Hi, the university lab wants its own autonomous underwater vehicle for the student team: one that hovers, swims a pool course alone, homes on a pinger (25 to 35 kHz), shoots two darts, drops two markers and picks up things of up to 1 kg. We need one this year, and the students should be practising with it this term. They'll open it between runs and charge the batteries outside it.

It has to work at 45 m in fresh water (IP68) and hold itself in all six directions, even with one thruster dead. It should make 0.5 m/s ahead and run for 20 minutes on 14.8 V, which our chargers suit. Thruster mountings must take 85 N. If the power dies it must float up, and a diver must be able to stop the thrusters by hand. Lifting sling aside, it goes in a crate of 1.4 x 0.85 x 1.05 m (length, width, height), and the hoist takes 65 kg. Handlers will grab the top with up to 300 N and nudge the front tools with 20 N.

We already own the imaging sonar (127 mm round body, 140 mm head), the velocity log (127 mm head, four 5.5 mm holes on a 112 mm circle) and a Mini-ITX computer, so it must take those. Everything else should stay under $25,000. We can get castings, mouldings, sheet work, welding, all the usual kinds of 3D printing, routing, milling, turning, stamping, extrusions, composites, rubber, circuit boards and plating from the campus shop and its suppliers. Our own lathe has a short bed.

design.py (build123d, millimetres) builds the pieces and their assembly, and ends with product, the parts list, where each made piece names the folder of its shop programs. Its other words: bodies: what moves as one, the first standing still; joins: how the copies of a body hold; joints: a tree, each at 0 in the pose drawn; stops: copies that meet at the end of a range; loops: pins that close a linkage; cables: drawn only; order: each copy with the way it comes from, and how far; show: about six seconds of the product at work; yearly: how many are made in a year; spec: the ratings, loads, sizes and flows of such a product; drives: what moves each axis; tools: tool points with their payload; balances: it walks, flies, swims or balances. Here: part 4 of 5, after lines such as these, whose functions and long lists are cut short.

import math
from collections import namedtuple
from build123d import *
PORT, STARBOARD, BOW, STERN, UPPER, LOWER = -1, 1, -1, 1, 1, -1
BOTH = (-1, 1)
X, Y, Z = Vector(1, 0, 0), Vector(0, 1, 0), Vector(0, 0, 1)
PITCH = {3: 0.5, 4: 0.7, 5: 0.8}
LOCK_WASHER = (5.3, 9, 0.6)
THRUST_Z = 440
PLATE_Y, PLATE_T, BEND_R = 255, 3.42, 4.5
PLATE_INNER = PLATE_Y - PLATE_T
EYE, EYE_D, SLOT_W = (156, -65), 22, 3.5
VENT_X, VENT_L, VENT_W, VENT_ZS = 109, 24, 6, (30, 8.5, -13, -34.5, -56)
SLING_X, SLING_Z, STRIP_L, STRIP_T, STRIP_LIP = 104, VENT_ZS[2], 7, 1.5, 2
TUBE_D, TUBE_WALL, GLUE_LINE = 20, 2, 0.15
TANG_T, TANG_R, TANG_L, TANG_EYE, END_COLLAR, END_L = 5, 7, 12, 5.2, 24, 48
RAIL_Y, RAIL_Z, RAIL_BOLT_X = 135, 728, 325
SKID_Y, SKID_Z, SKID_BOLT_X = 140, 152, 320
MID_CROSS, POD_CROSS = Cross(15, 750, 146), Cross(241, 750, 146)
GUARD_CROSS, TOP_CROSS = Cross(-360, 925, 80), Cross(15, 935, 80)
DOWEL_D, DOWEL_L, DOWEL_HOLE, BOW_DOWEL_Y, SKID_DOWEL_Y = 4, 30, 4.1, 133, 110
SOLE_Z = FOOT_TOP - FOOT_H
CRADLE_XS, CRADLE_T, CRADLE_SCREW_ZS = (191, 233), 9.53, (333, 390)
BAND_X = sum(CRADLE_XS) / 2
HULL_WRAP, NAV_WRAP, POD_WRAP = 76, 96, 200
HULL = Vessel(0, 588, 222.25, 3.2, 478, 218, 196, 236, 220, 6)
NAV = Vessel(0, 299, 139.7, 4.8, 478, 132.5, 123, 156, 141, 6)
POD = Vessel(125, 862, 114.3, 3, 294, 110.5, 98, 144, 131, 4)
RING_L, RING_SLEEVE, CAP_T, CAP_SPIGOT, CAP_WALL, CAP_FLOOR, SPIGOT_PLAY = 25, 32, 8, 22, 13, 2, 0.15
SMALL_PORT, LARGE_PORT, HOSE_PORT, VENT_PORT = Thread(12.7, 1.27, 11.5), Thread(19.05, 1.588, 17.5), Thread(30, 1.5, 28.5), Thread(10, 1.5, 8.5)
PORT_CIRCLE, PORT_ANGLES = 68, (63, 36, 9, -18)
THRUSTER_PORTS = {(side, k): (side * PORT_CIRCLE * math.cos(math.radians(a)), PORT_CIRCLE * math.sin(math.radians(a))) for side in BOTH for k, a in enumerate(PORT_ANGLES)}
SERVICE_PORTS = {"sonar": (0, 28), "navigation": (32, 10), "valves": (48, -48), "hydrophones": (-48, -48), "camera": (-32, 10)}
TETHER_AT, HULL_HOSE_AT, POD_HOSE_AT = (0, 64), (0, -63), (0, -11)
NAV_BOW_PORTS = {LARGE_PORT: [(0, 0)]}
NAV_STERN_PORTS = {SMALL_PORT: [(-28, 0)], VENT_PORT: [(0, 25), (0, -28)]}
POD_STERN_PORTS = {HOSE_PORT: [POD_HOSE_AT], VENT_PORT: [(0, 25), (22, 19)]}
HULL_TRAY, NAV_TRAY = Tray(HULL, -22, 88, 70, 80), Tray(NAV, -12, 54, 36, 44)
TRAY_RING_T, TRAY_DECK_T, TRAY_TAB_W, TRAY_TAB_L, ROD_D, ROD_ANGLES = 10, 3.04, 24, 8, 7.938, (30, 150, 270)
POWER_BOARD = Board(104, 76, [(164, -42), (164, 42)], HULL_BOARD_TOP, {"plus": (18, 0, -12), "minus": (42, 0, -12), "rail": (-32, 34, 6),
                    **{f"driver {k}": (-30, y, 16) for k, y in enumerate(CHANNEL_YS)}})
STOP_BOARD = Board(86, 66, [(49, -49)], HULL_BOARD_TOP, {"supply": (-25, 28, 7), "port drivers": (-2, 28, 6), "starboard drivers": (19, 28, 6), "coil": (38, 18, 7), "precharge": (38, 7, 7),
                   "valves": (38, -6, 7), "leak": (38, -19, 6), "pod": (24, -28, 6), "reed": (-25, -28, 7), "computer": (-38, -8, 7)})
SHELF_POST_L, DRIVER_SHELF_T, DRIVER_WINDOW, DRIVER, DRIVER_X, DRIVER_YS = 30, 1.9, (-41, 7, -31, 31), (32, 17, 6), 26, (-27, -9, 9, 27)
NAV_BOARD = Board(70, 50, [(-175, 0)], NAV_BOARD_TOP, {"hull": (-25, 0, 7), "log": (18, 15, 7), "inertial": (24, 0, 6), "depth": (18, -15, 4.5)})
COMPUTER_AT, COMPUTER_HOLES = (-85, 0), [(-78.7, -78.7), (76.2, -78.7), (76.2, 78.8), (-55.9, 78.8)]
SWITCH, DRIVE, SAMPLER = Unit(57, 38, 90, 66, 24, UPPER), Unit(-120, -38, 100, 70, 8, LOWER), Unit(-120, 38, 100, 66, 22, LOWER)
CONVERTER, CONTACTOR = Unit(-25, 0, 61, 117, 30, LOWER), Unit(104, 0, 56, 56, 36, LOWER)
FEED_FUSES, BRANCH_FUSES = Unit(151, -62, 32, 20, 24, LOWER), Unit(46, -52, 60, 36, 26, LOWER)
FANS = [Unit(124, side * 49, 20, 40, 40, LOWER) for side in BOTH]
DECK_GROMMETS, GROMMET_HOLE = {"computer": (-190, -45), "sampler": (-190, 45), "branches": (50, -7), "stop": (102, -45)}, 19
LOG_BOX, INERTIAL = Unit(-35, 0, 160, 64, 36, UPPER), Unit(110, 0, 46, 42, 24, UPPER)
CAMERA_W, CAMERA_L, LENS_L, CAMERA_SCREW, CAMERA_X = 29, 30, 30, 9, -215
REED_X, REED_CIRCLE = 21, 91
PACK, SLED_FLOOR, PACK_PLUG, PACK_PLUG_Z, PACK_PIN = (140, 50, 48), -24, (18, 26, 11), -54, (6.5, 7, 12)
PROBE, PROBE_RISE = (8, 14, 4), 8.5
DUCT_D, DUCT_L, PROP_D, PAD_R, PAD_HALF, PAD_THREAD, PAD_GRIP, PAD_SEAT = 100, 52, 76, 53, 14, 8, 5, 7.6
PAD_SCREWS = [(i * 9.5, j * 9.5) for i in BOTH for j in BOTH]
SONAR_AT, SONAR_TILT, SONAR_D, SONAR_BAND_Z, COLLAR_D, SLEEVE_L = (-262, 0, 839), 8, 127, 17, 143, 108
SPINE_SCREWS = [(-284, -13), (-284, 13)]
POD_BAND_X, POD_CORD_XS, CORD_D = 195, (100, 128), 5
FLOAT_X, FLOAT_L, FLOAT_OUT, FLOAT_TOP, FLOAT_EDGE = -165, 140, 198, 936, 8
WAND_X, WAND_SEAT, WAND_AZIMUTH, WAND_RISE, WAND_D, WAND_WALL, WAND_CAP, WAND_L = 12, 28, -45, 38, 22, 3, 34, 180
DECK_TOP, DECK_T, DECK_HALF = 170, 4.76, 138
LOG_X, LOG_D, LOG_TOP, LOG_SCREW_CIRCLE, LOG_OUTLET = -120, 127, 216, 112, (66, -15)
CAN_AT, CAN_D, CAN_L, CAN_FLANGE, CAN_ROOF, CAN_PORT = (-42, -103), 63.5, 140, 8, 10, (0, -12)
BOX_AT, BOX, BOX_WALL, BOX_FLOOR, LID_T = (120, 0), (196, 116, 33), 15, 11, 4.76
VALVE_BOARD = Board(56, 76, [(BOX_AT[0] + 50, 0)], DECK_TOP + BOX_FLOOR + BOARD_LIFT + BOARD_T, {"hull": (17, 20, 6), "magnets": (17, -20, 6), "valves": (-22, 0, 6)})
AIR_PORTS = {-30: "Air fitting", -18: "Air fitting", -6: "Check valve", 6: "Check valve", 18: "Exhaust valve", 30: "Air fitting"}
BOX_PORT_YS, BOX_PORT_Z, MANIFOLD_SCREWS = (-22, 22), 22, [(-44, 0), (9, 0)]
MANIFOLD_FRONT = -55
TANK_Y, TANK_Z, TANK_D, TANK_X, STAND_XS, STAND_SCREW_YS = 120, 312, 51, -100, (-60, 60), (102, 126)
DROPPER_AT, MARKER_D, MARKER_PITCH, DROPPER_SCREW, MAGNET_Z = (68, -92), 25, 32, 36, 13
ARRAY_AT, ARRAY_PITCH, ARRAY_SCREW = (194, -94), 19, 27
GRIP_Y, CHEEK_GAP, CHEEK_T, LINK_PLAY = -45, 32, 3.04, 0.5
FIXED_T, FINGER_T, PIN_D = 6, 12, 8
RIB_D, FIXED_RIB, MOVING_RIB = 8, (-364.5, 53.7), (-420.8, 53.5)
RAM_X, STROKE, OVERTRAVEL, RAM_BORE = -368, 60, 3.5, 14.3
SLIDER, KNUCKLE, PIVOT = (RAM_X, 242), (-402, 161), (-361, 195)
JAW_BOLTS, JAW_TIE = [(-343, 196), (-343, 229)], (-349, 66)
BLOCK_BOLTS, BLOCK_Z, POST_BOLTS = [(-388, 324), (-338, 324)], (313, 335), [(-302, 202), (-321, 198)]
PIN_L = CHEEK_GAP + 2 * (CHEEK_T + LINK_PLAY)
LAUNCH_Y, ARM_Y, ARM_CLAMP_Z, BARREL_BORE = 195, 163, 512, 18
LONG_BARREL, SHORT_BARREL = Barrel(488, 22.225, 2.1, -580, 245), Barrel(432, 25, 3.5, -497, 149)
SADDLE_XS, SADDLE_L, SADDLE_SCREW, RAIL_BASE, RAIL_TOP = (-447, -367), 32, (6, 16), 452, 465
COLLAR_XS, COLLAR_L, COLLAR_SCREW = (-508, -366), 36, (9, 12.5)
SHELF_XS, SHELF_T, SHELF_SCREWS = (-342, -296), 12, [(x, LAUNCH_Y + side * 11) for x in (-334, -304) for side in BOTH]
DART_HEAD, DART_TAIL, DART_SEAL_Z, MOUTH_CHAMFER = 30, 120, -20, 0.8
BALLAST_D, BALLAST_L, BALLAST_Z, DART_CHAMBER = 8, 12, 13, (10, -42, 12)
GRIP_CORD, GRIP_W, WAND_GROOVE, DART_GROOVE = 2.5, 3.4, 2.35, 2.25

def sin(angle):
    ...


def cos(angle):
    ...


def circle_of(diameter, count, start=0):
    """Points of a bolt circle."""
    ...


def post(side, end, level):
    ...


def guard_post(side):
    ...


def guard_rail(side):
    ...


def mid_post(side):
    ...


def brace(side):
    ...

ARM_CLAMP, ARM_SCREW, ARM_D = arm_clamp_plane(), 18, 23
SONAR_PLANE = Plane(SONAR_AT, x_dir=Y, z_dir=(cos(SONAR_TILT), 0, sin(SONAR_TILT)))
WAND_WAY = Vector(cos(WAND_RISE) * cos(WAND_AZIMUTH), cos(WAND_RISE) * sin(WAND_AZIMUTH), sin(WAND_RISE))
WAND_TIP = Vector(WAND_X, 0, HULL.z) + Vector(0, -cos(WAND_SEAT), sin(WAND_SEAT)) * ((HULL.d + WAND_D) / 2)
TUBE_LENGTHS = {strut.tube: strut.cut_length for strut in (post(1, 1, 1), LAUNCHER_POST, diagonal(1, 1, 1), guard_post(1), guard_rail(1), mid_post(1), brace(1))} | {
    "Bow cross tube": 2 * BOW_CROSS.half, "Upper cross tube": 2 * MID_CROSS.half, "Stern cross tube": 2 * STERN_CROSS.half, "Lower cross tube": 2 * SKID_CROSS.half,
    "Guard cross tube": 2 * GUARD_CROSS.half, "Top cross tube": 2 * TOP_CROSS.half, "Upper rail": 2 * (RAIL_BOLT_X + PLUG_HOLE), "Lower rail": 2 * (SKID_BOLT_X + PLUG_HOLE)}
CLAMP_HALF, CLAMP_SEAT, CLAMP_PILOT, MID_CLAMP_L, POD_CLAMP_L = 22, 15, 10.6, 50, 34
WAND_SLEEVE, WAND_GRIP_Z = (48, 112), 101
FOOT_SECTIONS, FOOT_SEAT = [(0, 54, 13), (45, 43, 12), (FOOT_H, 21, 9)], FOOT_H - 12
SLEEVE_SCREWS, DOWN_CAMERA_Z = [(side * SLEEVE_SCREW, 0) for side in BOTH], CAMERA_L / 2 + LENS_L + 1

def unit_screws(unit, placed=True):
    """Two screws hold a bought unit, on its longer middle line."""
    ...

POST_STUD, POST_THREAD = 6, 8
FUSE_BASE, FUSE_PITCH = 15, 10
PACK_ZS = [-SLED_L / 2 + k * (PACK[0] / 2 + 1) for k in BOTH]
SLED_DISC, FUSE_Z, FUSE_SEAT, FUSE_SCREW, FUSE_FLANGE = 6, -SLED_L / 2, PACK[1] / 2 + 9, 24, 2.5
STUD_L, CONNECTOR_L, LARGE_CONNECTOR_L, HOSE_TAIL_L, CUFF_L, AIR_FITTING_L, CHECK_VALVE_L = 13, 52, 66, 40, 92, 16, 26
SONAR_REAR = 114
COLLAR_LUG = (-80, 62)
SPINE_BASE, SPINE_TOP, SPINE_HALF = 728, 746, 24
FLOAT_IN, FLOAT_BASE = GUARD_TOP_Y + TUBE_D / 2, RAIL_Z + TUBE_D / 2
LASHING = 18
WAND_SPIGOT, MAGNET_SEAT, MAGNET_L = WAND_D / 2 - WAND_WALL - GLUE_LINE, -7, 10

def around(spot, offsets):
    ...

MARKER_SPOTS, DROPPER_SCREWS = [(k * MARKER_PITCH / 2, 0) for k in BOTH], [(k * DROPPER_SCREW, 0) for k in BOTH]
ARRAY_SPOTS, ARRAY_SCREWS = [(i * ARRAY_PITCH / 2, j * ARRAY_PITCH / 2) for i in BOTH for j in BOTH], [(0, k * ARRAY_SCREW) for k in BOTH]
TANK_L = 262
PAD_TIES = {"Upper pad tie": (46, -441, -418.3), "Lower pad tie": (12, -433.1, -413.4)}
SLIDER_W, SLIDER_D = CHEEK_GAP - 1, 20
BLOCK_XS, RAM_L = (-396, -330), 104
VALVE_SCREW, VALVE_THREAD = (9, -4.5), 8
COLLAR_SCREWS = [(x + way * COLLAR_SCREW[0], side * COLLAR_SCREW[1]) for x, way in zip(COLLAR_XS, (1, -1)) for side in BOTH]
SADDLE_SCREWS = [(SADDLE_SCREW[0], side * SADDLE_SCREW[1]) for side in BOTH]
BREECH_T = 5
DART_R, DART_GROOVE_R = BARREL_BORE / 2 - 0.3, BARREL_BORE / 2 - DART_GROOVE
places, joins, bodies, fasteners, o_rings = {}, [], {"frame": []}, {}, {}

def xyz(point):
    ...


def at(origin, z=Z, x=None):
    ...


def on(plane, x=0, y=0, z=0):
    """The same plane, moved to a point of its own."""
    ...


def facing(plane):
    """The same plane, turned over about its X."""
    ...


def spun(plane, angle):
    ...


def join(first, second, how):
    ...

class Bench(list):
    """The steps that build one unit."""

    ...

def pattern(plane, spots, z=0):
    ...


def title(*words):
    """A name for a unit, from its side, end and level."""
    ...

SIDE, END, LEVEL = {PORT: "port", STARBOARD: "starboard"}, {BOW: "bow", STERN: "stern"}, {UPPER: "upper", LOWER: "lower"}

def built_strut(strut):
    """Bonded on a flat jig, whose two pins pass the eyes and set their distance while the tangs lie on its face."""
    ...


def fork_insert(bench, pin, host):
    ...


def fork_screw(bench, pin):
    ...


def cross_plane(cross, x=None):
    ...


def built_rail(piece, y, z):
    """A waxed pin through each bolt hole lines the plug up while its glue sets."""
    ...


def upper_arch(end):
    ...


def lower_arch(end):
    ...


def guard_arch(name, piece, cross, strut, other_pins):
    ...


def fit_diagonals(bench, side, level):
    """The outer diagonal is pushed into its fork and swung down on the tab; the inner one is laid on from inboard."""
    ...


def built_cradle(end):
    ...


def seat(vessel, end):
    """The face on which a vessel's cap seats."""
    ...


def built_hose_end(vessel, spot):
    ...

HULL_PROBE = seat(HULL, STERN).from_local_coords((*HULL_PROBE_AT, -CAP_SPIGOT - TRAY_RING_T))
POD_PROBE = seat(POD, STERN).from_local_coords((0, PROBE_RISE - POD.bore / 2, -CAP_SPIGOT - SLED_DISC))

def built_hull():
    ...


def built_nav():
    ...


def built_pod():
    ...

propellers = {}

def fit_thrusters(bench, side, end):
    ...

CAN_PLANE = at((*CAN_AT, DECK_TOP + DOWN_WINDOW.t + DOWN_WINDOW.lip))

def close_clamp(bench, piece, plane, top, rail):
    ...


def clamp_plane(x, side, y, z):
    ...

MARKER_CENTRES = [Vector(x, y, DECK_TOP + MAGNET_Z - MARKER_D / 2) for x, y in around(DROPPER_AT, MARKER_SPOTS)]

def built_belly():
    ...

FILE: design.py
# Top deck

def built_top_deck():
    """Both cross tubes, with the spine and the pod's cradle threaded on, clamped on the upper rails."""
    bench, tops, rails = Bench(), {}, {}
    cradle = bench.put("Pod cradle", at((POD.x, 0, POD.z)))
    spine = bench.put("Sonar spine", at((MID_CROSS.x, 0, MID_CROSS.z)), -X, 60)
    for piece, cross in (("Mid clamp", MID_CROSS), ("Pod clamp", POD_CROSS)):
        tube = bench.put("Upper cross tube", cross_plane(cross), -Y, 220, glue=cradle)
        if cross is MID_CROSS:
            join(spine, tube, "glue")
        for side in BOTH:
            unit = Bench()
            tops[cross, side] = unit.put(piece, clamp_plane(cross.x, side, RAIL_Y, RAIL_Z))
            if cross is MID_CROSS:
                fork_insert(unit, mid_post(side).foot_pin, tops[cross, side])
            bench.mount(title(SIDE[side], piece.lower()), unit, Y * side, 40)
            join(tops[cross, side], tube, "glue")
    for side in BOTH:
        unit, rails[side] = built_rail("Upper rail", side * RAIL_Y, RAIL_Z)
        bench.mount(title(SIDE[side], "upper rail"), unit, -Z, 40)
    for (cross, side), top in tops.items():
        piece = "Pod clamp cap" if cross is POD_CROSS else "Wand holder" if side == PORT else "Mid clamp cap"
        close_clamp(bench, piece, clamp_plane(cross.x, side, RAIL_Y, RAIL_Z), top, rails[side])
    bench.o_ring("Wand O-ring", WAND_D + 2 * (WAND_GROOVE - GRIP_CORD), GRIP_CORD, at(WAND_TIP + WAND_WAY * WAND_GRIP_Z, WAND_WAY))
    return bench, rails


def float_plane(side):
    return at((FLOAT_X + FLOAT_L * (side == PORT), side * FLOAT_IN, FLOAT_BASE), X * side, Y * side)


def built_wand():
    bench, axis = Bench(), at(WAND_TIP, WAND_WAY)
    tip = bench.put("Wand tip", axis, body="stop wand")
    for k in range(2):
        bench.put("Wand magnet", on(axis, z=MAGNET_SEAT + k * MAGNET_L), body="stop wand", glue=tip)
    tube = bench.put("Wand tube", on(axis, z=WAND_CAP), travel=20, body="stop wand", glue=tip)
    bench.put("Wand grip", on(axis, z=WAND_CAP + WAND_L - 20), travel=25, body="stop wand", glue=tube)
    bench.put("Wand knob", on(axis, z=WAND_CAP + WAND_L), travel=20, body="stop wand", glue=tube)
    return bench


# Bow tools

def grip_plane(spot, y):
    """At a point (x, z) of the gripper, y to port of its middle; Z runs to port."""
    return Plane((spot[0], GRIP_Y - y, spot[1]), x_dir=X, z_dir=-Y)


RAM_PLANE = at((RAM_X, GRIP_Y, BLOCK_Z[1]))


def built_gripper():
    bench, ram, finger, half = Bench(), Bench(), Bench(), CHEEK_GAP / 2
    ram.put("Ram block", RAM_PLANE)
    ram.step([ram.copy("Air cylinder", RAM_PLANE), ram.copy("Cylinder rod", RAM_PLANE, "gripper rod")], Z, 100)
    ram.put("Slider", grip_plane(SLIDER, -SLIDER_W / 2), -Z, 20, "gripper rod")
    valve = on(RAM_PLANE, BLOCK_XS[0] - RAM_X)
    ram.put("Flow valve", valve, -X)
    ram.screws("Cap screw", 3, 12, [at(valve.from_local_coords((-6, side * VALVE_SCREW[0], VALVE_SCREW[1])), -X, Y) for side in BOTH])
    jaw = finger.put("Moving finger", grip_plane(PIVOT, -FINGER_T / 2), body="finger")
    for y in (-FINGER_T / 2, 0):
        finger.put("Grip rib", grip_plane(MOVING_RIB, y), travel=FINGER_T + 2, body="finger", press=jaw)
    pad = finger.put("Finger pad", grip_plane(PIVOT, -FINGER_T / 2), Vector(-1, 0, -0.4).normalized(), 30, "finger")
    for piece, (z, x, _) in PAD_TIES.items():
        finger.wrap(piece, at((x, GRIP_Y, z)), "tied", "tie", jaw, pad, body="finger")
    bench.put("Cheek", grip_plane(PIVOT, -half - CHEEK_T))
    fixed = bench.put("Fixed finger", grip_plane(PIVOT, -half))
    bench.put("Grip rib", grip_plane(FIXED_RIB, -half), travel=FIXED_T + 2, press=fixed)
    bench.mount("gripper cylinder", ram, -Y)
    bench.put_all("Jaw spacer", [grip_plane(spot, FIXED_T - half) for spot in [*JAW_BOLTS, JAW_TIE]])
    bench.put("Pivot bush", grip_plane(PIVOT, -half))
    bench.put("Pivot collar", grip_plane(PIVOT, 0.1 - half))
    bench.mount("moving finger", finger, -Y)
    bench.put("Pivot collar", grip_plane(PIVOT, FINGER_T / 2 + 0.1))
    fixed = bench.put("Fixed finger", grip_plane(PIVOT, half - FIXED_T))
    bench.put("Grip rib", grip_plane(FIXED_RIB, half - FIXED_T), travel=FIXED_T + 2, press=fixed)
    bench.put("Cheek", grip_plane(PIVOT, half))
    grip_bolts(bench, [PIVOT, *JAW_BOLTS, *BLOCK_BOLTS])
    bench.bolt(4, 40, grip_plane(JAW_TIE, half), CHEEK_GAP)
    bench.put_all("Link pin", [grip_plane(spot, -PIN_L / 2) for spot in (SLIDER, KNUCKLE)], travel=50, body="links")
    slope = math.degrees(math.atan2(KNUCKLE[1] - SLIDER[1], KNUCKLE[0] - SLIDER[0]))
    for way, y in ((-1, -PIN_L / 2 - CHEEK_T), (1, PIN_L / 2)):
        bench.put("Link", spun(grip_plane(SLIDER, y), slope), Y * -way, 20, "links")
        bench.screws("Button screw", 4, 10, [at(grip_plane(spot, way * (PIN_L / 2 + CHEEK_T)).origin, Y * -way) for spot in (SLIDER, KNUCKLE)], "links")
    return bench


def grip_bolts(bench, spots, way=None):
    outside = CHEEK_GAP / 2 + CHEEK_T
    bench.screws("Button screw", 4, 45, [grip_plane(spot, outside) for spot in spots], way=way)
    bench.nuts(4, [facing(grip_plane(spot, -outside)) for spot in spots])


def mouth(barrel):
    return at((barrel.mouth, LAUNCH_Y, barrel.z), -X, Y)


def built_barrel(piece, barrel):
    bench, rear = Bench(), facing(on(mouth(barrel), z=-barrel.length))
    tube = bench.put(piece, on(mouth(barrel), z=-barrel.length))
    bench.put("Breech", rear, travel=15, glue=tube)
    bench.put("Air fitting", on(rear, z=BREECH_T), travel=10)
    if barrel is LONG_BARREL:
        bench.put("Muzzle", mouth(barrel), travel=30, glue=tube)
    else:
        for x, way in reversed(list(zip(COLLAR_XS, (1, -1)))):
            bench.put("Barrel collar", at((x, LAUNCH_Y, barrel.z), Z, X * way), -X, 170, glue=tube)
    return bench, tube


def built_launcher():
    bench = Bench()
    arm = bench.put("Launcher arm", at(ARM_CLAMP.origin))
    unit = Bench()
    rail = unit.put("Launcher rail", at((SADDLE_XS[0], LAUNCH_Y, RAIL_BASE)))
    unit.inserts(5, [at((x, y, RAIL_BASE), -Z) for x, y in SHELF_SCREWS], rail)
    bench.mount("launcher rail", unit, [Z * 8, X * -100])
    bench.screws("Button screw", 5, 20, [at((x, y, RAIL_BASE - SHELF_T), -Z) for x, y in SHELF_SCREWS])
    bench.mount("short barrel", built_barrel("Short barrel", SHORT_BARREL)[0], -Z)
    bench.screws("Tapping screw", 3.5, 22, [at((x, LAUNCH_Y + y, RAIL_TOP)) for x, y in COLLAR_SCREWS])
    unit, tube = built_barrel("Long barrel", LONG_BARREL)
    bench.mount("long barrel", unit, Z)
    join(rail, tube, "clamp")
    for piece, x in zip(("Black saddle cap", "Orange saddle cap"), SADDLE_XS):
        plane = at((x, LAUNCH_Y, LONG_BARREL.z))
        bench.put(piece, plane, clamp=tube)
        bench.screws("Tapping screw", 3.5, 25, pattern(plane, SADDLE_SCREWS, 16))
    return bench, arm


DARTS = {"upper dart": ("White dart", LONG_BARREL, "Long barrel-1"), "lower dart": ("Orange dart", SHORT_BARREL, "Short barrel-1")}


def built_dart(body):
    bench, (piece, barrel, _) = Bench(), DARTS[body]
    dart = bench.put(piece, mouth(barrel), body=body)
    bench.put("Dart ballast", on(mouth(barrel), z=BALLAST_Z), travel=25, body=body, glue=dart)
    bench.put("Dart nose", mouth(barrel), travel=15, body=body, glue=dart)
    o_rings["Dart O-ring"] = (2 * DART_GROOVE_R, GRIP_CORD)
    bench.put("Dart O-ring", on(mouth(barrel), z=DART_SEAL_Z), X, 115, body)
    return bench


def built_vehicle():
    bench = Bench()
    for side in BOTH:
        plate = Plane((0, side * PLATE_Y, THRUST_Z), x_dir=X * side, z_dir=Y * -side)
        sheet = bench.put("Side plate", plate, Y * side)
        strips = pattern(plate, [(end * SLING_X, SLING_Z + VENT_W / 2) for end in BOTH])
        bench.put_all("Edge strip", strips, [Z * -(STRIP_LIP + 0.3), Y * (side * 12)], glue=sheet)
        bench.put_all("Grommet", pattern(plate, [(end * EYE[0], EYE[1]) for end in BOTH]), Y * side, 10)
        for end in BOTH if side == PORT else ():
            bench.mount(title(END[end], "cradle"), built_cradle(end), Y)
        seats = [at((end * x, side * PLATE_Y, z), Y * side) for end in BOTH for x in CRADLE_XS for z in CRADLE_SCREW_ZS]
        bench.put_all("Lock washer M5", seats, travel=10)
        bench.screws("Button screw", 5, 16, [on(spot, z=LOCK_WASHER[2]) for spot in seats])
    for word, vessel, build, way in (("Hull", HULL, built_hull, Z), ("Nav", NAV, built_nav, -Z)):
        unit, tube = build()
        bench.mount(word.lower() + " vessel", unit, way, 200)
        for end in BOTH:
            bench.wrap(f"{word} band", at((end * BAND_X, 0, vessel.z), X, Y), "opened", "clamp", tube)

    for level, arch in ((UPPER, upper_arch), (LOWER, lower_arch)):
        for end in BOTH:
            bench.mount(title(LEVEL[level], END[end], "arch"), arch(end), Z * level, 300)
            for side in BOTH:
                bench.bolt(5, 16, on(post(side, end, level).foot_pin, z=TANG_T / 2 + PLATE_T), TANG_T + PLATE_T)
    for side in BOTH:
        for end in BOTH:
            fit_thrusters(bench, side, end)
        for level in BOTH:
            fit_diagonals(bench, side, level)

    bench.mount("belly", built_belly(), -Z, 330)
    for side in BOTH:
        for end in BOTH:
            sole = at((end * SKID_BOLT_X, side * SKID_Y, SOLE_Z))
            bench.put("Orange foot" if (side, end) == (PORT, STERN) else "Blue foot", sole, -Z, 30)
            bench.screws("Cap screw", 5, 40, [facing(on(sole, z=FOOT_SEAT))])

    unit, rails = built_top_deck()
    bench.mount("top deck", unit, Z, 160)
    bench.screws("Button screw", 5, 30, [at((end * RAIL_BOLT_X, side * RAIL_Y, RAIL_Z + TUBE_D / 2)) for side in BOTH for end in BOTH])
    bench.screws("Button screw", 5, 16, [at((x, y, SPINE_BASE + 9)) for x, y in SPINE_SCREWS])

    sonar = Bench()
    head = sonar.put("Sonar", SONAR_PLANE)
    collar = sonar.put("Sonar collar", SONAR_PLANE, travel=180, clamp=head)
    sonar.bolt(4, 25, at(SONAR_PLANE.from_local_coords((9, *COLLAR_LUG)), Y), 18)
    bench.mount("sonar", sonar, SONAR_PLANE.y_dir)
    bench.wrap("Sonar band", on(SONAR_PLANE, z=SONAR_BAND_Z), "opened", "clamp", collar, "Sonar spine-1")
    unit, tube = built_pod()
    # The pod liner is glued with neutral-cure RTV silicone adhesive over a silane primer, and the band presses it on the tube
    unit.put("Pod liner", spun(at((POD_BAND_X, 0, POD.z), X, Y), 90 - POD_WRAP / 2), Z, 90, glue=tube)
    bench.mount("battery pod", unit, Z)
    bench.wrap("Pod band", at((POD_BAND_X, 0, POD.z), X, Y), "opened", "clamp", "Pod liner-1", "Pod cradle-1")
    for piece, x in zip(("Low pod cord", "High pod cord"), POD_CORD_XS):
        bench.wrap(piece, at((x, 0, POD.z), X, Y), "tied", "tie", tube, "Pod cradle-1")

    bench.mount("bow guard", guard_arch("bow guard", "guard joint", GUARD_CROSS, guard_post, lambda side: [guard_rail(side).foot_pin]), -X)
    bench.mount("middle guard", guard_arch("middle guard", "top joint", TOP_CROSS, mid_post, lambda side: [guard_rail(side).head_pin, brace(side).head_pin]), [X * 32, Z * 200])
    for side in BOTH:
        fork_screw(bench, guard_post(side).foot_pin)
        fork_screw(bench, mid_post(side).foot_pin)
        for word, strut in (("guard rail", guard_rail(side)), ("brace", brace(side))):
            bench.mount(title(SIDE[side], word), built_strut(strut), strut.lift, 60)
            fork_screw(bench, strut.foot_pin)
            fork_screw(bench, strut.head_pin)
    for k, side in enumerate(BOTH, 1):
        block_of_foam = bench.put("Side float", float_plane(side), Y * side, 130)
        for piece, z in (("Float cord", FLOAT_L - LASHING), ("Float tie", LASHING)):
            bench.wrap(piece, on(float_plane(side), z=z), "tied", "tie", block_of_foam, rails[side], f"Guard rail tube-{k}")

    unit, arm = built_launcher()
    bench.mount("launcher", unit, [ARM_CLAMP.x_dir * 25, X * -100])
    bench.put("Dowel", at(ARM_CLAMP.from_local_coords((-DOWEL_L / 2, 0, 0)), ARM_CLAMP.x_dir, ARM_CLAMP.y_dir), -ARM_CLAMP.x_dir, DOWEL_L, glue="Launcher post tube-1")
    cap = bench.put("Arm cap", at(ARM_CLAMP.origin), -ARM_CLAMP.x_dir, 15)
    bench.screws("Tapping screw", 3.5, 25, [at(ARM_CLAMP.from_local_coords((-CLAMP_SEAT, side * ARM_SCREW, 0)), -ARM_CLAMP.x_dir) for side in BOTH])
    for half in (arm, cap):
        join(half, "Launcher post tube-1", "clamp")
    bench.mount("gripper", built_gripper(), -X)
    grip_bolts(bench, POST_BOLTS, [Y * -54, X * -200])
    for body in DARTS:
        bench.mount(body, built_dart(body), -X, 160)
    for k, centre in enumerate(MARKER_CENTRES, 1):
        bench.put("Marker", at(centre), -Z, 60, f"marker {k}")
    for word, vessel, spot in (("hull", HULL, HULL_HOSE_AT), ("pod", POD, POD_HOSE_AT)):
        bench.mount(title(word, "end of the power hose"), built_hose_end(vessel, spot), X, 30)
    bench.mount("stop wand", built_wand(), WAND_WAY, 140)
    return bench


order = built_vehicle()


# ---------------------------------------------------------------- Cables and air lines

# Rails
#   14.8 V, 16.8 V charged: two 8 Ah packs side by side, each through its plug, a 125 A fuse and a 6 AWG pair of its own in the power hose. They bear the peak of 8 x 24 A + 12 A = 204 A
#     Unplugging the hose leaves the hull dead. The packs are unplugged and charged outside the pod; their thermistors and the pod's leak probe report to the stop board
#   14.8 V switched: behind the 250 A contactor, by 6 AWG to two power boards, with a 30 A fuse for each speed controller
#   14.8 V unswitched: from the contactor's inlet to the feed fuse holder beside it: 20 A to the converter, 2 A to the stop board's precharge
#   12 V, 16 A, of which 13 A are used: the converter, so that a stop leaves the computer running. The main switch on the pod turns it on, and with it all else
#     Fuse block: computer 10 A, stop board 3 A, network switch 1 A, sonar 3 A, navigation vessel 2 A, fans 1 A. On the stop board, resettable fuses of 0.5 A for the reed and 1.1 A for the valve cable
#   5 V and 3.3 V, under 0.5 A: regulators on the stop, navigation and valve boards; the computer's own 5 V feeds drive, sampler and cameras
# Loads
#   8 thrusters, 17 A rated and 24 A peak: a 30 A speed controller each, with three phases through the stern cap and the thruster's own cable; its pulses come from the stop board
#   Stop: the wand's magnets close the reed switch, which feeds the contactor's coil and turns on precharge and the valves' 12 V. The stop board closes the contactor once the rail has come within 2 V
#     of the packs. Without the wand or the computer's heartbeat it drops the coil and stops all pulses, and it reports a rail that stays up
#   4 air valves and 2 release magnets: valve board, on the valve cable, with an RS-485 pair of its own; the magnets on the dropper cable. Without current the valves vent, and the gripper goes slack
#   Velocity log: its own cable to the navigation vessel's stern cap and the log electronics. These, the inertial unit and the depth sensor: navigation board, on the navigation cable
#   Sonar and tether: network switch. Hydrophones: sampler. Cameras and drive: computer. The hull's leak probe: stop board
# A lead that is drawn singly has all its cores in one jacket. The ties that keep cables clear of the propellers are left out

BLACK_JACKET, RED_JACKET, BLUE_JACKET, GREY_JACKET = "black rubber", "#a81e24 rubber", "#1b2f7a rubber", "#4a4b50 rubber"
cables = []


def cable(d, finish, leaves, arrives, *points):
    """A smooth run through points, which leaves the first and reaches the last in the given directions."""
    points = [Vector(point) for point in points]
    ways = [(here - back).normalized() + (ahead - here).normalized() for back, here, ahead in zip(points, points[1:], points[2:])]
    cables.append({"d": d, "finish": finish, "through": [["frame", xyz(point), xyz(Vector(way).normalized())] for point, way in zip(points, [leaves, *ways, arrives])]})


def twin(d, apart, leaves, arrives, *points):
    """A red and a black wire side by side."""
    for finish, way in ((RED_JACKET, 0.5), (BLACK_JACKET, -0.5)):
        cable(d, finish, leaves, arrives, *[Vector(point) + apart * (way * (d + 3.5)) for point in points])


def port(vessel, end, spot, out):
    """On the axis of a port, so far outside the cap."""
    return seat(vessel, end).from_local_coords((*spot, CAP_T + out))


def plug(spot):
    return port(HULL, STERN, spot, CONNECTOR_L)


def pin(spot):
    return port(HULL, STERN, spot, -STUD_L)


def to_side(side, *points):
    return [(x, side * y, z) for x, y, z in points]


def socket_on(board, name, spot=0, lane=0):
    """The top of a connector on a board."""
    x, y, height = board.sockets[name]
    return Vector(board.spots[spot][0] + x, board.spots[spot][1] + y + lane, board.top + height)


HOSE_D, HOSE_END, SLING_KNOT = 40, HOSE_TAIL_L + CUFF_L, 1140
cable(HOSE_D, BLACK_JACKET, (1, 0, -0.2), -X, port(POD, STERN, POD_HOSE_AT, HOSE_END), (544, 0, 796), (588, 0, 680), (530, 0, 566), port(HULL, STERN, HULL_HOSE_AT, HOSE_END))
cable(8, BLUE_JACKET, (1, -0.2, -0.2), -X, port(HULL, STERN, TETHER_AT, LARGE_CONNECTOR_L), (396, -34, 608), (416, -70, 520), (420, -78, 380), (404, -78, 160), (382, -78, 44), (320, -78, 4))
SLING_BENDS = {(PORT, BOW): [(-56, 203, 760), (-52, 202, 918), (-48, 190, 944)], (STARBOARD, BOW): [(-20, 185, 739), (-5, 105, 930)], (PORT, STERN): [(42, 128, 850)], (STARBOARD, STERN): [(42, 128, 850)]}
for (side, end), bends in SLING_BENDS.items():
    cable(3, BLACK_JACKET, Y * side, (-0.2 * end, -side * 0.6, 1),
          *to_side(side, (end * SLING_X, PLATE_INNER, THRUST_Z + SLING_Z), (end * SLING_X, PLATE_Y + 4, THRUST_Z + SLING_Z + 2), (end * 100, 264, 452), (end * 84, 252, 530), *bends, (end * 2, 2, SLING_KNOT)))
sleeve = at(WAND_TIP + WAND_WAY * (WAND_SLEEVE[1] - 22), WAND_WAY)
cable(4, BLACK_JACKET, sleeve.y_dir, sleeve.y_dir, *[sleeve.from_local_coords((x, y, 1.2 * k)) for k, (x, y) in enumerate(circle_of(WAND_D + 13.5, 6) * 2) if k < 7])
cable(14, BLACK_JACKET, Z, Z, (0, 0, SLING_KNOT), (0, 0, SLING_KNOT + 80))
# The tail of the cord that is tied to the pod's band
cable(3, BLACK_JACKET, (1, -0.4, 0), -Z, *[(x, -radius * sin(angle), POD.z + radius * cos(angle)) for x, radius, angle in ((POD_BAND_X, 62, 0), (216, 60, 22), (233, 59, 55), (240, 59, 95))])

# Thrusters: from the nose, through the cradles, round the stern to the cap
THRUSTER_CABLE = 7
for side in BOTH:
    ends = [plug(THRUSTER_PORTS[side, k]) for k in range(len(PORT_ANGLES))]
    nose = {(end, kind): propellers[title(SIDE[side], END[end], kind, "propeller")][0] for end in BOTH for kind in ("level", "upright")}
    root = {key: plane.from_local_coords((0, 0, 52)) + (-Z if key[1] == "level" else Y * -side) * 18 for key, plane in nose.items()}
    cable(THRUSTER_CABLE, "#8fd14f rubber" if side == PORT else BLACK_JACKET, Y * -side, -X, root[BOW, "upright"],
          *to_side(side, (-128, 122, 478), (-60, 98, 430), (60, 96, 414), (180, 96, 414), (250, 96, 414), (340, 70, 420), (396, 46, 490), (398, 40, 570), (364, 34, 634)), ends[0])
    cable(THRUSTER_CABLE, BLACK_JACKET, Y * -side, -X, root[STERN, "upright"],
          *to_side(side, (140, 122, 478), (140, 104, 432), (184, 103, 404), (250, 103, 404), (336, 82, 410), (386, 66, 480), (386, 60, 560), (360, 57, 614)), ends[1])
    cable(THRUSTER_CABLE, BLACK_JACKET, -Z, -X, root[BOW, "level"],
          *to_side(side, (-162, 312, 381), (-157, 256, 375), (-124, 230, 386), (0, 236, 394), (110, 222, 384), (186, 208, 364), (246, 198, 364), (326, 150, 380), (378, 96, 450), (380, 76, 540), (358, 69, 588)), ends[2])
    cable(THRUSTER_CABLE, "#d8dad6 rubber" if side == PORT else BLACK_JACKET, -Z, -X, root[STERN, "level"],
          *to_side(side, (162, 312, 381), (156, 256, 375), (158, 214, 376), (190, 184, 376), (246, 176, 376), (312, 150, 364), (380, 116, 410), (392, 100, 490), (362, 76, 554)), ends[3])

# Sonar, navigation vessel, valve box, down camera, dropper and hydrophones
cable(8, BLACK_JACKET, Y, -X, SONAR_PLANE.from_local_coords((34, -25, SONAR_REAR + 16)), (-108, 70, 816), (-62, 72, 748), (10, 72, 712), (200, 74, 706), (290, 76, 694), (372, 70, 660), (443, 59, 623), (468, 47, 575),
      (439, 24, 552), (395, 10, 588), (367, 4, 613), plug(SERVICE_PORTS["sonar"]))
cable(10, BLACK_JACKET, (-1, 0.3, 0), -X, port(NAV, BOW, NAV_BOW_PORTS[LARGE_PORT][0], LARGE_CONNECTOR_L), (-377, 34, 314), (-365, 63, 374), (-304, 22, 428), (-238, 0, 438), (0, 0, 438), (250, 4, 438),
      (340, 28, 446), (382, 34, 510), (366, 33, 580), plug(SERVICE_PORTS["navigation"]))
BOX_PLUG_X, BOX_PORT_LEVEL = BOX_AT[0] + BOX[0] / 2 + CONNECTOR_L, DECK_TOP + BOX_PORT_Z
cable(7, BLACK_JACKET, X, -X, (BOX_PLUG_X, BOX_PORT_YS[1], BOX_PORT_LEVEL), (306, 48, 204), (322, 88, 262), (334, 92, 356), (362, 58, 450), (362, 50, 512), plug(SERVICE_PORTS["valves"]))
cable(7, BLACK_JACKET, Z, -X, CAN_PLANE.from_local_coords((*CAN_PORT, CAN_L + CONNECTOR_L)), (-12, -110, 402), (60, -92, 398), (184, -88, 396), (250, -86, 396), (330, -50, 420), (374, -34, 490), (364, -33, 576),
      plug(SERVICE_PORTS["camera"]))
LOG_PORT = NAV_STERN_PORTS[SMALL_PORT][0]
cable(7, BLACK_JACKET, X, -X, (LOG_X + LOG_OUTLET[0], 0, LOG_TOP + LOG_OUTLET[1]), (-22, -12, 211), (24, -26, 216), (130, -28, 215), (262, -30, 215), (330, -32, 226), (360, -30, 264),
      port(NAV, STERN, LOG_PORT, CONNECTOR_L))
for k, (x, y) in enumerate(around(DROPPER_AT, MARKER_SPOTS)):
    cable(4, BLACK_JACKET, X, -Z, (BOX_PLUG_X, BOX_PORT_YS[0] + 4 * k - 2, BOX_PORT_LEVEL), (292, -46, 200 - 6 * k), (262, -72, 208 - 6 * k), (170, -70, 222 - 6 * k), (x + 22, y + 4, 224 - 6 * k), (x, y, DECK_TOP + MAGNET_Z + 15))
SPLICE = Vector(338, -182, 322), Vector(358, -182, 466)
for k, (x, y) in enumerate(around(ARRAY_AT, ARRAY_SPOTS)):
    cable(3, BLACK_JACKET, Z, Z, (x, y, DECK_TOP + 24), (x + 16, y - 14, 250), (262, y - 44, 302 - 6 * k), (316, SPLICE[0].Y + 5 * k - 4, 300 - 5 * k), SPLICE[0] + Y * (3 * k - 4.5))
cable(18, GREY_JACKET, SPLICE[1] - SPLICE[0], SPLICE[1] - SPLICE[0], *SPLICE)
cable(7, BLACK_JACKET, SPLICE[1] - SPLICE[0], -X, SPLICE[1], (366, -150, 516), (362, -90, 530), plug(SERVICE_PORTS["hydrophones"]))

# Air at 5.5 bar over the water round the regulator, so 10 bar in the manifold at 45 m: bottle to valve box; from there to both barrels,
# and to both ends of the gripper's cylinder, one of them through the flow valve
AIR_LINE = 4
air_ports = [(BOX_AT[0] - BOX[0] / 2 - (CHECK_VALVE_L if piece == "Check valve" else AIR_FITTING_L), y, BOX_PORT_LEVEL) for y, piece in AIR_PORTS.items()]
cable(AIR_LINE, BLUE_JACKET, X, X, (TANK_X + TANK_L, TANK_Y, TANK_Z), (183, 116, 291), (150, 92, 246), (40, 78, 216), (-16, 57, 202), air_ports[-1])
breeches = [(barrel.mouth + barrel.length + BREECH_T + AIR_FITTING_L, LAUNCH_Y, barrel.z) for barrel in (LONG_BARREL, SHORT_BARREL)]
AIR_RUNS = [(BLUE_JACKET, -Z, [(-290, 78, 420), (-340, 26, 436), (-390, -20, 398)], RAM_PLANE.from_local_coords((BLOCK_XS[0] - RAM_X - 8, 0, 20))),
            (RED_JACKET, -Y, [(-300, 70, 404), (-352, 40, 418)], RAM_PLANE.from_local_coords((0, 18, RAM_L - 6))),
            (RED_JACKET, -X, [(-272, 122, 408), (-292, 176, 422)], breeches[1]),
            (RED_JACKET, -X, [(-264, 124, 424), (-278, 170, 462), (-290, 190, 482)], breeches[0])]
for k, (finish, arrives, last, fitting) in enumerate(AIR_RUNS):
    cable(AIR_LINE, finish, -X, arrives, air_ports[k], (-44 + 4 * k, 4 + 11 * k, 188), (-54 + 5 * k, 70 + 2 * k, 208), (-112 + 5 * k, 84 + 2 * k, 240 + 3 * k), (-146 + 6 * k, 98, 330), (-180, 80 + 7 * k, 400), (-240, 80 + 7 * k, 402 + 2 * k),
          *last, fitting)
for y in AIR_PORTS:
    cable(AIR_LINE, BLUE_JACKET, X, X, *[(BOX_AT[0] + x, y, BOX_PORT_LEVEL) for x in (BOX_WALL - BOX[0] / 2 + AIR_FITTING_L, MANIFOLD_FRONT)])
cable(AIR_LINE, RED_JACKET, Z, -Y, RAM_PLANE.from_local_coords((BLOCK_XS[0] - RAM_X - 8, 9, 18)), (-400, -20, 374), (-382, 2, 368), (-370, -6, 348), RAM_PLANE.from_local_coords((0, 18, 10)))
# A loop of orange cord on the flow valve's side
cable(3, "#d9611e rubber", X, -X, *[RAM_PLANE.from_local_coords((BLOCK_XS[0] - RAM_X + x, -16.5, z)) for x, z in ((-14, -2), (-3, -17), (-17, -33))])

# In the pod: each pack's pair runs to two contacts of the socket, the red lead by way of its fuse. Thin leads come from the thermistors, the leak probe and the main switch
FEED, CONTACT = 7, 4.5

PACK_X = [POD.x + POD.length / 2 + RING_L - CAP_SPIGOT + z for z in PACK_ZS]
PACK_TOP, POD_PIN, FUSE_Y = POD.z + SLED_FLOOR + PACK[2], port(POD, STERN, POD_HOSE_AT, -STUD_L), FUSE_SEAT + 6.5
FEED_TOP, DROP = PACK_TOP + 6, (0.5, 0, -1)
for side, x in zip(BOTH, PACK_X):
    middle, lane = x + PACK_PLUG_Z, Vector(0, side * CONTACT, 0)
    if side == PORT:
        cable(FEED, RED_JACKET, X, X, (middle + PACK_PLUG[0] / 2, -PACK_PIN[1], FEED_TOP), (46, -27, 892), (76, -40, 874), (POD.x - FUSE_SCREW, -FUSE_Y, POD.z))
        along = [(74, -4, FEED_TOP), (140, -20, FEED_TOP), (200, -8, FEED_TOP + 1)]
    else:
        cable(FEED, RED_JACKET, -X, X, (middle - PACK_PLUG[0] / 2, PACK_PIN[1], FEED_TOP), (98, 6, FEED_TOP + 1), (77, 30, 886), (POD.x - FUSE_SCREW, FUSE_Y, POD.z))
        along = [(200, 2, FEED_TOP + 1)]
    cable(FEED, RED_JACKET, X, DROP, (POD.x + FUSE_SCREW, side * FUSE_Y, POD.z), (184, side * 38, 878), (222, side * 22, FEED_TOP + 1), (264, side * 13, FEED_TOP), POD_PIN + lane * 2 - Z * CONTACT)
    cable(FEED, BLACK_JACKET, X, DROP, (middle + PACK_PLUG[0] / 2, -side * PACK_PIN[1], FEED_TOP), *along, (264, side * CONTACT, FEED_TOP), POD_PIN + lane + Z * CONTACT)
    cable(2, BLUE_JACKET, (1, 0, 0.5), DROP, (x + 58, side * 16, PACK_TOP), *[(220, -15, PACK_TOP + 3.5)] * (side == PORT), (275, side * 18.5, PACK_TOP + 1), POD_PIN + lane * 2.6 + Z * 5)
cable(1.5, BLUE_JACKET, -X, DROP, POD_PROBE - X * PROBE[2], (252, -12, 823), (244, -33, 836), (248, -34, 874), (260, -25, 892), (276, -18, 892), POD_PIN + Z * 11)
twin(1.5, Y, (-1, 0, -0.8), (1, -0.4, -0.2), port(POD, STERN, POD_STERN_PORTS[VENT_PORT][1], -STUD_L - 4), (279, 16, 862), POD_PIN + Y * 9)

# In the hull: both red leads go to the contactor, and a black one to each power board
HULL_PIN_END, UNDER_DECK = pin(HULL_HOSE_AT), HULL.z + HULL_TRAY.top - TRAY_DECK_T
inlet, outlet = (Vector(CONTACTOR.x + CONTACTOR.length / 2 + 10, side * 14, UNDER_DECK - 24) for side in BOTH)
DRIVER_LEVEL, PHASES = POWER_BOARD.top + SHELF_POST_L + DRIVER_SHELF_T + DRIVER[2] / 2, {-1: BLUE_JACKET, 0: "#d8dad6 rubber", 1: "#2f8f46 rubber"}
cable(FEED, BLACK_JACKET, (0, 1, -0.5), (0, 1, 0.5), *[socket_on(POWER_BOARD, "minus", spot) - Z * 4 for spot in range(2)])
for spot, side in enumerate(BOTH):
    lane = Y * (side * CONTACT)
    cable(FEED, RED_JACKET, (-1, 0, 0.3), -X, HULL_PIN_END + lane - Z * CONTACT, (226, side * CONTACT - 2, 525), inlet + lane)
    cable(FEED, BLACK_JACKET, (-1, side * 0.4, 0.4), (-0.6, side * 0.7, 0.7), HULL_PIN_END + lane + Z * CONTACT, socket_on(POWER_BOARD, "minus", spot) - Z * 4)
    cable(FEED, RED_JACKET, (0.6, side * 0.8, 0.3), (0.8, side * 0.6, 0.3), outlet + X * 3, socket_on(POWER_BOARD, "plus", spot) - Z * 4)
    # Each speed controller: supply from the power board, pulses from the stop board, three phases to the cap
    for k in range(len(PORT_ANGLES)):
        (y, z), row = THRUSTER_PORTS[side, k], k if side == STARBOARD else 3 - k
        middle, half = Vector(POWER_BOARD.spots[spot]) + Vector(DRIVER_X, DRIVER_YS[row], DRIVER_LEVEL), X * (DRIVER[0] / 2)
        source = socket_on(POWER_BOARD, f"driver {row}", spot)
        twin(2.5, Y, Z, X, source, source + Vector(12, (middle.Y - source.Y) / 3, 19), middle - half)
        header = socket_on(STOP_BOARD, SIDE[side] + " drivers") + X * (4 * row - 6)
        cable(1.5, BLUE_JACKET, Z, X, header, (header.X + 14, header.Y + (middle.Y - header.Y) / 4, 610), (128, middle.Y + 6, DRIVER_LEVEL + 5), middle - half + Y * 6.5)
        for way, finish in PHASES.items():
            spread = Y * (2.4 * way)
            cable(2.2, finish, X, (1, y / 300, z / 200 - 0.6 * (k == 3)), middle + half + spread, Vector(235, y * 0.88, HULL.z + max(z * 0.86, 2)) + spread, pin((y, z)) + spread)


def through(grommet, x, y):
    """A lane through one of the deck's grommets: a point below it and one above."""
    return [Vector(DECK_GROMMETS[grommet]) + Vector(x, y, z) for z in (UNDER_DECK - 3, UNDER_DECK + TRAY_DECK_T + 3)]


def branch(way):
    """Where a branch leaves the fuse block."""
    return Vector(BRANCH_FUSES.x + FUSE_PITCH * (way - 2.5), BRANCH_FUSES.y + BRANCH_FUSES.width / 2, UNDER_DECK - 12)


# Feed fuse holder, converter and fuse block
CONVERTER_FACE, FEED_FACE = CONVERTER.x + CONVERTER.length / 2, FEED_FUSES.y + FEED_FUSES.width / 2
cable(3, RED_JACKET, (0.3, -1, 0), -Y, inlet - Y * 4, (FEED_FUSES.x - 8, FEED_FACE, UNDER_DECK - 10))
cable(3, RED_JACKET, Y, -X, (FEED_FUSES.x + 8, FEED_FACE, UNDER_DECK - 10), (156, -38, 536), (134, -33, 518), (70, -26, 520), (CONVERTER_FACE, -20, UNDER_DECK - 24))
cable(3, BLACK_JACKET, (-0.5, 0, -1), -X, socket_on(POWER_BOARD, "minus") - Z * 4, (176, -34, 526), (134, -28, 516), (70, -21, 519), (CONVERTER_FACE, -15, UNDER_DECK - 24))
twin(1.5, Y, -X, (-1, 0, 0.4), HULL_PIN_END + Y * 9, (200, 16, 519), (110, 22, 516), (CONVERTER_FACE, 26, UNDER_DECK - 12))
twin(3, Y, X, X, (CONVERTER_FACE, -48, UNDER_DECK - 7), (BRANCH_FUSES.x - BRANCH_FUSES.length / 2, -48, UNDER_DECK - 7))
COMPUTER_PANEL, SWITCH_FRONT, SWITCH_LEVEL = COMPUTER_AT[0] - 84, SWITCH.y - SWITCH.width / 2 + 10, HULL.z + HULL_TRAY.top + 12
cable(4, RED_JACKET, Y, X, branch(0), (20, -22, 540), (6, -26, 526), (-60, -40, 526), (-150, -45, 542), (-180, -46, 547), *through("computer", 0, -2), (-184, -50, 585), (COMPUTER_PANEL, -54, 590))
cable(3, RED_JACKET, Y, -Z, branch(1), (39, -17, 551), *through("branches", -3, -2), (43, -12, 594), (30, -19, 597), socket_on(STOP_BOARD, "supply"))
cable(2, RED_JACKET, Y, (-0.5, 1, 0), branch(2), (44, -14, 551), *through("branches", -2.5, 2.5), (SWITCH.x - 16, SWITCH_FRONT, SWITCH_LEVEL + 3))
for way, name, lane in ((3, "sonar", 2), (4, "navigation", -2)):
    end = pin(SERVICE_PORTS[name]) - Z * 4
    cable(3, RED_JACKET, Y, X, branch(way), (53, -17 + lane, 551), *through("branches", 2.5, lane), (66, -7 + lane, 600), (112, lane, 620), (210, lane, 622), (236, end.Y * 0.6, end.Z + 6), end)
for fan, run in zip(FANS, ([(80, -28, 551), (92, -34, 551)], [(70, -16, 551), (70, 24, 551), (88, 38, 551)])):
    cable(2, BLACK_JACKET, Y, X, branch(5) + X * math.copysign(1.5, -fan.y), *[(x, y - 5 * (fan.y < 0), z) for x, y, z in run], (fan.x - fan.length / 2, math.copysign(34, fan.y), UNDER_DECK - 8))

# Computer, stop board and network switch
cable(3, BLACK_JACKET, -X, X, (DRIVE.x - DRIVE.length / 2, -36, UNDER_DECK - 6), (-183, -40, 553), *through("computer", 0, 2.5), (-184, -39, 585), (COMPUTER_PANEL, -36, 590))
cable(3, BLACK_JACKET, -X, X, (SAMPLER.x - SAMPLER.length / 2, 45, UNDER_DECK - 18), *through("sampler", 0, 0), (-184, 45, 585), (COMPUTER_PANEL, 45, 590))
cable(3, BLACK_JACKET, X, X, (CAMERA_X + CAMERA_L / 2, 0, HULL.z), (COMPUTER_PANEL, 0, HULL.z))
cable(2, BLACK_JACKET, Z, Y, socket_on(STOP_BOARD, "coil"), (94, -36, 592), *reversed(through("stop", 0, 3.5)), (102, -37, 549), (102, -CONTACTOR.width / 2, UNDER_DECK - 16))
cable(1.5, RED_JACKET, Z, X, socket_on(STOP_BOARD, "precharge", lane=-1.2), (93, -45, 590), *reversed(through("stop", 2.5, -3)), (106, -62, 552), (116, -75, 554), (128, -74, 554),
      (FEED_FUSES.x - FEED_FUSES.length / 2, -70, UNDER_DECK - 8))
cable(1.5, RED_JACKET, Z, -Z, socket_on(STOP_BOARD, "precharge", lane=1.2), (98, -32, 594), (120, -16, 592), socket_on(POWER_BOARD, "rail"))
cable(2.5, BLUE_JACKET, -X, -Z, HULL_PIN_END - Y * 10, (200, -18, 517), (130, -22, 513), (104, -40, 530), *through("stop", -3, -2), (95, -54, 596), (80, -72, 598), socket_on(STOP_BOARD, "pod"))
cable(1.5, BLUE_JACKET, -X, -Z, HULL_PROBE - X * PROBE[2], (190, -12, 501), (124, -26, 508), (107, -42, 530), *through("stop", 3.5, 0.5), (100, -54, 594), socket_on(STOP_BOARD, "leak"))
REED = Vector(REED_X, REED_CIRCLE * cos(ROD_ANGLES[1]), HULL.z + REED_CIRCLE * sin(ROD_ANGLES[1]))
for finish, way in ((RED_JACKET, 1), (BLACK_JACKET, -1)):
    cable(1.5, finish, Z, X * -way, socket_on(STOP_BOARD, "reed") + X * (1.25 * way), (REED_X + 20 * way, -79, 614), REED + X * (13 * way))
cable(3, BLACK_JACKET, Z, -Z, socket_on(STOP_BOARD, "computer"), (-4, -59, 606), (-44, -66, 612), (COMPUTER_AT[0] + 20, -71, 589))
cable(4, BLUE_JACKET, -Y, X, (SWITCH.x - 32, SWITCH_FRONT, SWITCH_LEVEL), (20, -8, 599), (-10, 10, 628), (-164, 20, 636), (-189, 21, 615), (COMPUTER_PANEL, 22, 594))
for k, spot in enumerate((TETHER_AT, SERVICE_PORTS["sonar"])):
    cable(4, BLUE_JACKET, -Y, X, (SWITCH.x + 16 * k, SWITCH_FRONT, SWITCH_LEVEL), (SWITCH.x + 16 * k + 6, -8, 596), (120, -2, 636 - 20 * k), (230, 0, 644 - 28 * k), pin(spot))
for k, name in enumerate(("camera", "navigation")):
    y = SERVICE_PORTS[name][0]
    cable(3, BLACK_JACKET, -X, X, pin(SERVICE_PORTS[name]), (216, y * 0.5, 620), (110, y * 0.25 - 4, 630), (-20, y * 0.2 - 8, 640), (-150, y * 0.2 - 14, 634), (-186, y * 0.2 - 16, 616), (COMPUTER_PANEL, y * 0.2 - 16, 598))
cable(3, BLACK_JACKET, -X, -X, pin(SERVICE_PORTS["hydrophones"]), (232, -42, 542), (170, -42, 518), (60, -14, 514), (-53, 0, 514), (-54, 29, 529), (SAMPLER.x + SAMPLER.length / 2, 36, UNDER_DECK - 16))
cable(3, BLACK_JACKET, -X, -Z, pin(SERVICE_PORTS["valves"]), (232, 42, 542), (170, 24, 521), (118, -14, 519), (98, -40, 532), *through("stop", -2.5, 1.5), (104, -45, 592), (95, -51, 603),
      socket_on(STOP_BOARD, "valves"))

# In the navigation vessel, the valve box and the camera can
NAV_DECK = NAV.z + NAV_TRAY.top
# The lead from the bow cap lies in three coils, which let the tray out at the stern far enough to unplug it
coils = [(-257 + 0.6 * k, y, NAV.z + z) for k, (y, z) in enumerate(circle_of(70, 6, 150) * 3)]
cable(4, BLACK_JACKET, (0.8, 0.4, 1), -Z, port(NAV, BOW, NAV_BOW_PORTS[LARGE_PORT][0], -STUD_L), (-255, -2, 326), *coils[:-1], (-244, 10, 326), (-218, 0, 324), socket_on(NAV_BOARD, "hull"))
cable(3, BLACK_JACKET, Z, X, socket_on(NAV_BOARD, "log"), (-138, 14, 320), (LOG_BOX.x - LOG_BOX.length / 2, 14, NAV_DECK + 30))
cable(3, BLACK_JACKET, Z, X, socket_on(NAV_BOARD, "inertial"), (-120, -4, 331), (36, -4, 331), (INERTIAL.x - INERTIAL.length / 2, 0, NAV_DECK + 14))
cable(2, BLACK_JACKET, Z, X, socket_on(NAV_BOARD, "depth"), (-120, -16, 330), (110, -16, 326), (184, -8, 287), (226, 0, 272), port(NAV, STERN, NAV_STERN_PORTS[VENT_PORT][1], -STUD_L - 8))
cable(4, BLACK_JACKET, -X, -X, port(NAV, STERN, LOG_PORT, -STUD_L), (232, -22, 305), (140, -28, 312), (80, -27, 312), (LOG_BOX.x + LOG_BOX.length / 2, -22, NAV_DECK + 22))
for name, y in zip(("magnets", "hull"), BOX_PORT_YS):
    twin(1.5, Y, (-1, 0, 0.5), (-1, 0, -0.6), (BOX_AT[0] + BOX[0] / 2 - STUD_L, y, BOX_PORT_LEVEL), socket_on(VALVE_BOARD, name))
twin(1.5, Y, (-1, 0, 0.6), (-1, 0, -0.3), socket_on(VALVE_BOARD, "valves"), (BOX_AT[0] + 3, 6, DECK_TOP + BOX_FLOOR + 15))
CAMERA_BACK, CAMERA_PLUG = DOWN_CAMERA_Z + CAMERA_L / 2, 26
cable(9, BLACK_JACKET, Z, Z, *[CAN_PLANE.from_local_coords((0, 6, CAMERA_BACK + z)) for z in (0, CAMERA_PLUG)])
cable(3, BLACK_JACKET, Z, Z, *[CAN_PLANE.from_local_coords(point) for point in ((0, 6, CAMERA_BACK + CAMERA_PLUG), (0, -3, 107), (*CAN_PORT, CAN_L - STUD_L))])


# ---------------------------------------------------------------- The list of pieces

ALUMINIUM, SHEET_ALUMINIUM, ACETAL, CARBON, STAINLESS = "aluminium 6061-T6", "aluminium 5052-H32", "acetal (POM)", "phenolic laminate", "stainless steel 316"
BLACK_ANODISED, BLACK, WHITE, BLUE, ORANGE, RED = "black anodised", "black plastic", "white plastic", "#1668d8 plastic", "#f26a12 plastic", "#a3202c plastic"


def made(material, finish, *names, folder=None):
    return {name: {"folder": folder or name.lower().replace(" ", "_"), "material": material, "finish": finish} for name in names}


def bought(what, finish, material, grams, *threads):
    return {"bought": what, "finish": finish, "material": material, "grams": grams, **({"threads": list(threads)} if threads else {})}


def female(size, start, end):
    return {"male": False, "d": size, "pitch": PITCH[size], "from": list(start), "to": list(end)}


def male(d, pitch, z0, z1):
    return {"male": True, "d": d, "pitch": pitch, "from": [0, 0, z0], "to": [0, 0, z1]}


def stud(thread):
    return male(thread.d, thread.pitch, 0, -STUD_L)


def boxed(what, unit, finish, grams):
    return bought(what, finish, ALUMINIUM, grams, *[female(3, (x, y, 0), (x, y, 6)) for x, y in unit_screws(unit, False)])


THRUSTER = "ducted thruster, flooded three-phase brushless motor 7 to 20 V, at 16 V 24 A 390 W and 51 N"
CYLINDER = "double-acting stainless air cylinder, 9/16 inch bore, stroke 63.5, 17 bar, rod sealed both ways"
LOG = "sealed Doppler velocity log head, 600 kHz, four beams, with potted cable"
LARGE_CONNECTOR = "wet-mate connector 3/4-16, 13 contacts 10 A, with plug and locking sleeve"

pieces = {
    **made(SHEET_ALUMINIUM, "aluminium", "Side plate", "Hull deck", "Nav deck", "Driver shelf", "Cheek", "Link"),
    **made(SHEET_ALUMINIUM, BLACK_ANODISED, "Belly deck", "Valve lid"),
    **made(ALUMINIUM, BLACK_ANODISED, "Cradle", "Tube end", "Rail plug", "Tapped plug", "Hull tube", "Hull ring", "Hull bow cap", "Hull stern cap", "Bow bezel", "Nav tube", "Nav ring", "Nav bow cap",
           "Nav stern cap", "Log saddle", "Pod tube", "Pod ring", "Pod bow cap", "Pod stern cap", "Camera can", "Valve box", "Long barrel"),
    **made(ALUMINIUM, "aluminium", "Band pin", "Tie rod", "Ram block", "Jaw spacer", "Breech"),
    **made(ALUMINIUM, "#d9611e anodised", "Down bezel"),
    **made(STAINLESS, "stainless steel", "Pivot bush", "Link pin", "Trim plate"),
    **made(CARBON, "#1c1c1e plastic", *TUBE_LENGTHS),
    # Handlers pull across these two, so they are not of laminate like the other tubes
    **made(ALUMINIUM, BLACK_ANODISED, "Guard rail tube", "Brace tube"),
    **made(ACETAL, WHITE, "Hull tray ring", "Nav tray ring", "Fixed finger", "Moving finger", "Pivot collar"),
    **made("phosphor bronze", "bronze", "Slider"),
    **made("acrylic", "clear", "Bow window", "Down window", "Short barrel"),
    **made("rubber EPDM", "black rubber", "Hull liner", "Nav liner", "Grip rib"),
    **made("silicone", "#d9713e rubber", "Pod liner"),
    **made("foam", "#1b1b1d plastic", "Side float"),
    **made("foam", "#8d929b plastic", "Stern float"),
    **made("PVC", WHITE, "Wand tube"),
    **made("FR4", "green", "Power board", "Stop board", "Nav board", "Valve board"),
    **made("PA12", ORANGE, "Port bow corner", "Starboard bow corner", "Port guard joint", "Starboard guard joint", "Sonar spine", "Launcher arm", "Arm cap"),
    **made("PA12", BLUE, "Port stern corner", "Starboard stern corner", "Left lower corner", "Right lower corner", "Pod clamp", "Pod clamp cap", "Sonar bracket", "Launcher rail", "Finger pad"),
    **made("PA12", BLACK, "Port top joint", "Starboard top joint", "Mid clamp", "Pod cradle", "Thruster spacer", "Tank stand", "Dropper", "Array block", "Gripper post", "Barrel collar", "Muzzle", "Wand knob",
           "Camera riser", "Camera sleeve"),
    **made("PA12", WHITE, "Mid clamp cap", "Wand holder", "Deck clip", "Deck clip cap", "Sonar collar", "Pack sled", "Reed clip", "Dart nose"),
    **made("PA12", RED, "Wand tip"),
    **made("PA12", "#23308f plastic", "Wand grip"),
    **made("PA12", ORANGE, "Orange lower corner", folder="right_lower_corner"),
    **made("PA12", BLUE, "Blue foot", folder="foot"), **made("PA12", ORANGE, "Orange foot", folder="foot"),
    **made("PA12", BLACK, "Bow thruster mount", folder="thruster_mount"), **made("PA12", ORANGE, "Stern thruster mount", folder="thruster_mount"),
    **made("PA12", BLACK, "Black saddle cap", folder="saddle_cap"), **made("PA12", ORANGE, "Orange saddle cap", folder="saddle_cap"),
    **made("PA12", WHITE, "White dart", folder="dart"), **made("PA12", ORANGE, "Orange dart", folder="dart"),

    "Thruster": bought(THRUSTER, BLACK, "PC", 255, *[female(3, (PAD_R, *spot), (PAD_R - PAD_THREAD, *spot)) for spot in PAD_SCREWS]),
    "Right propeller": bought(THRUSTER, "#2b66c4 plastic", "PC", 90),
    "Left propeller": bought(THRUSTER, "#2b66c4 plastic", "PC", 90),
    "Speed controller": bought("reversing brushless speed controller 7 to 26 V 30 A", "#2b66c4 plastic", "FR4", 16),
    "Shelf post": bought("hexagon spacer M3 x 30, male and female", "aluminium", ALUMINIUM, 2, male(3, PITCH[3], 0, -POST_STUD), female(3, (0, 0, SHELF_POST_L), (0, 0, SHELF_POST_L - POST_THREAD))),
    "Sonar": bought("imaging sonar 900 kHz, 130 degrees, 12 to 48 V 20 W", "#17181b plastic", ALUMINIUM, 2600),
    "Velocity log": bought(LOG, BLACK, ALUMINIUM, 1100),
    "Log transducer": bought(LOG, "#6d4340 rubber", "rubber", 20),
    "Log electronics": boxed("velocity log electronics module 12 V 12 W", LOG_BOX, "aluminium", 600),
    "Inertial unit": boxed("inertial measurement unit with magnetometer, 5 V 0.25 W", INERTIAL, "#c8641e paint", 55),
    "Depth sensor": bought("depth pressure sensor 30 bar, M10, 3.3 V", "stainless steel", STAINLESS, 18, stud(VENT_PORT)),
    "Computer": bought("Mini-ITX computer with heat sink and fan, 12 V 90 W", "#24452f plastic", "FR4", 900),
    "Solid-state drive": boxed("2.5 inch solid-state drive 5 V 3 W", DRIVE, "dark grey paint", 60),
    "Network switch": boxed("five-port network switch 12 V 4 W", SWITCH, "#30456e paint", 180),
    "Hydrophone sampler": boxed("four-channel hydrophone sampler 5 V 2.5 W", SAMPLER, "aluminium", 160),
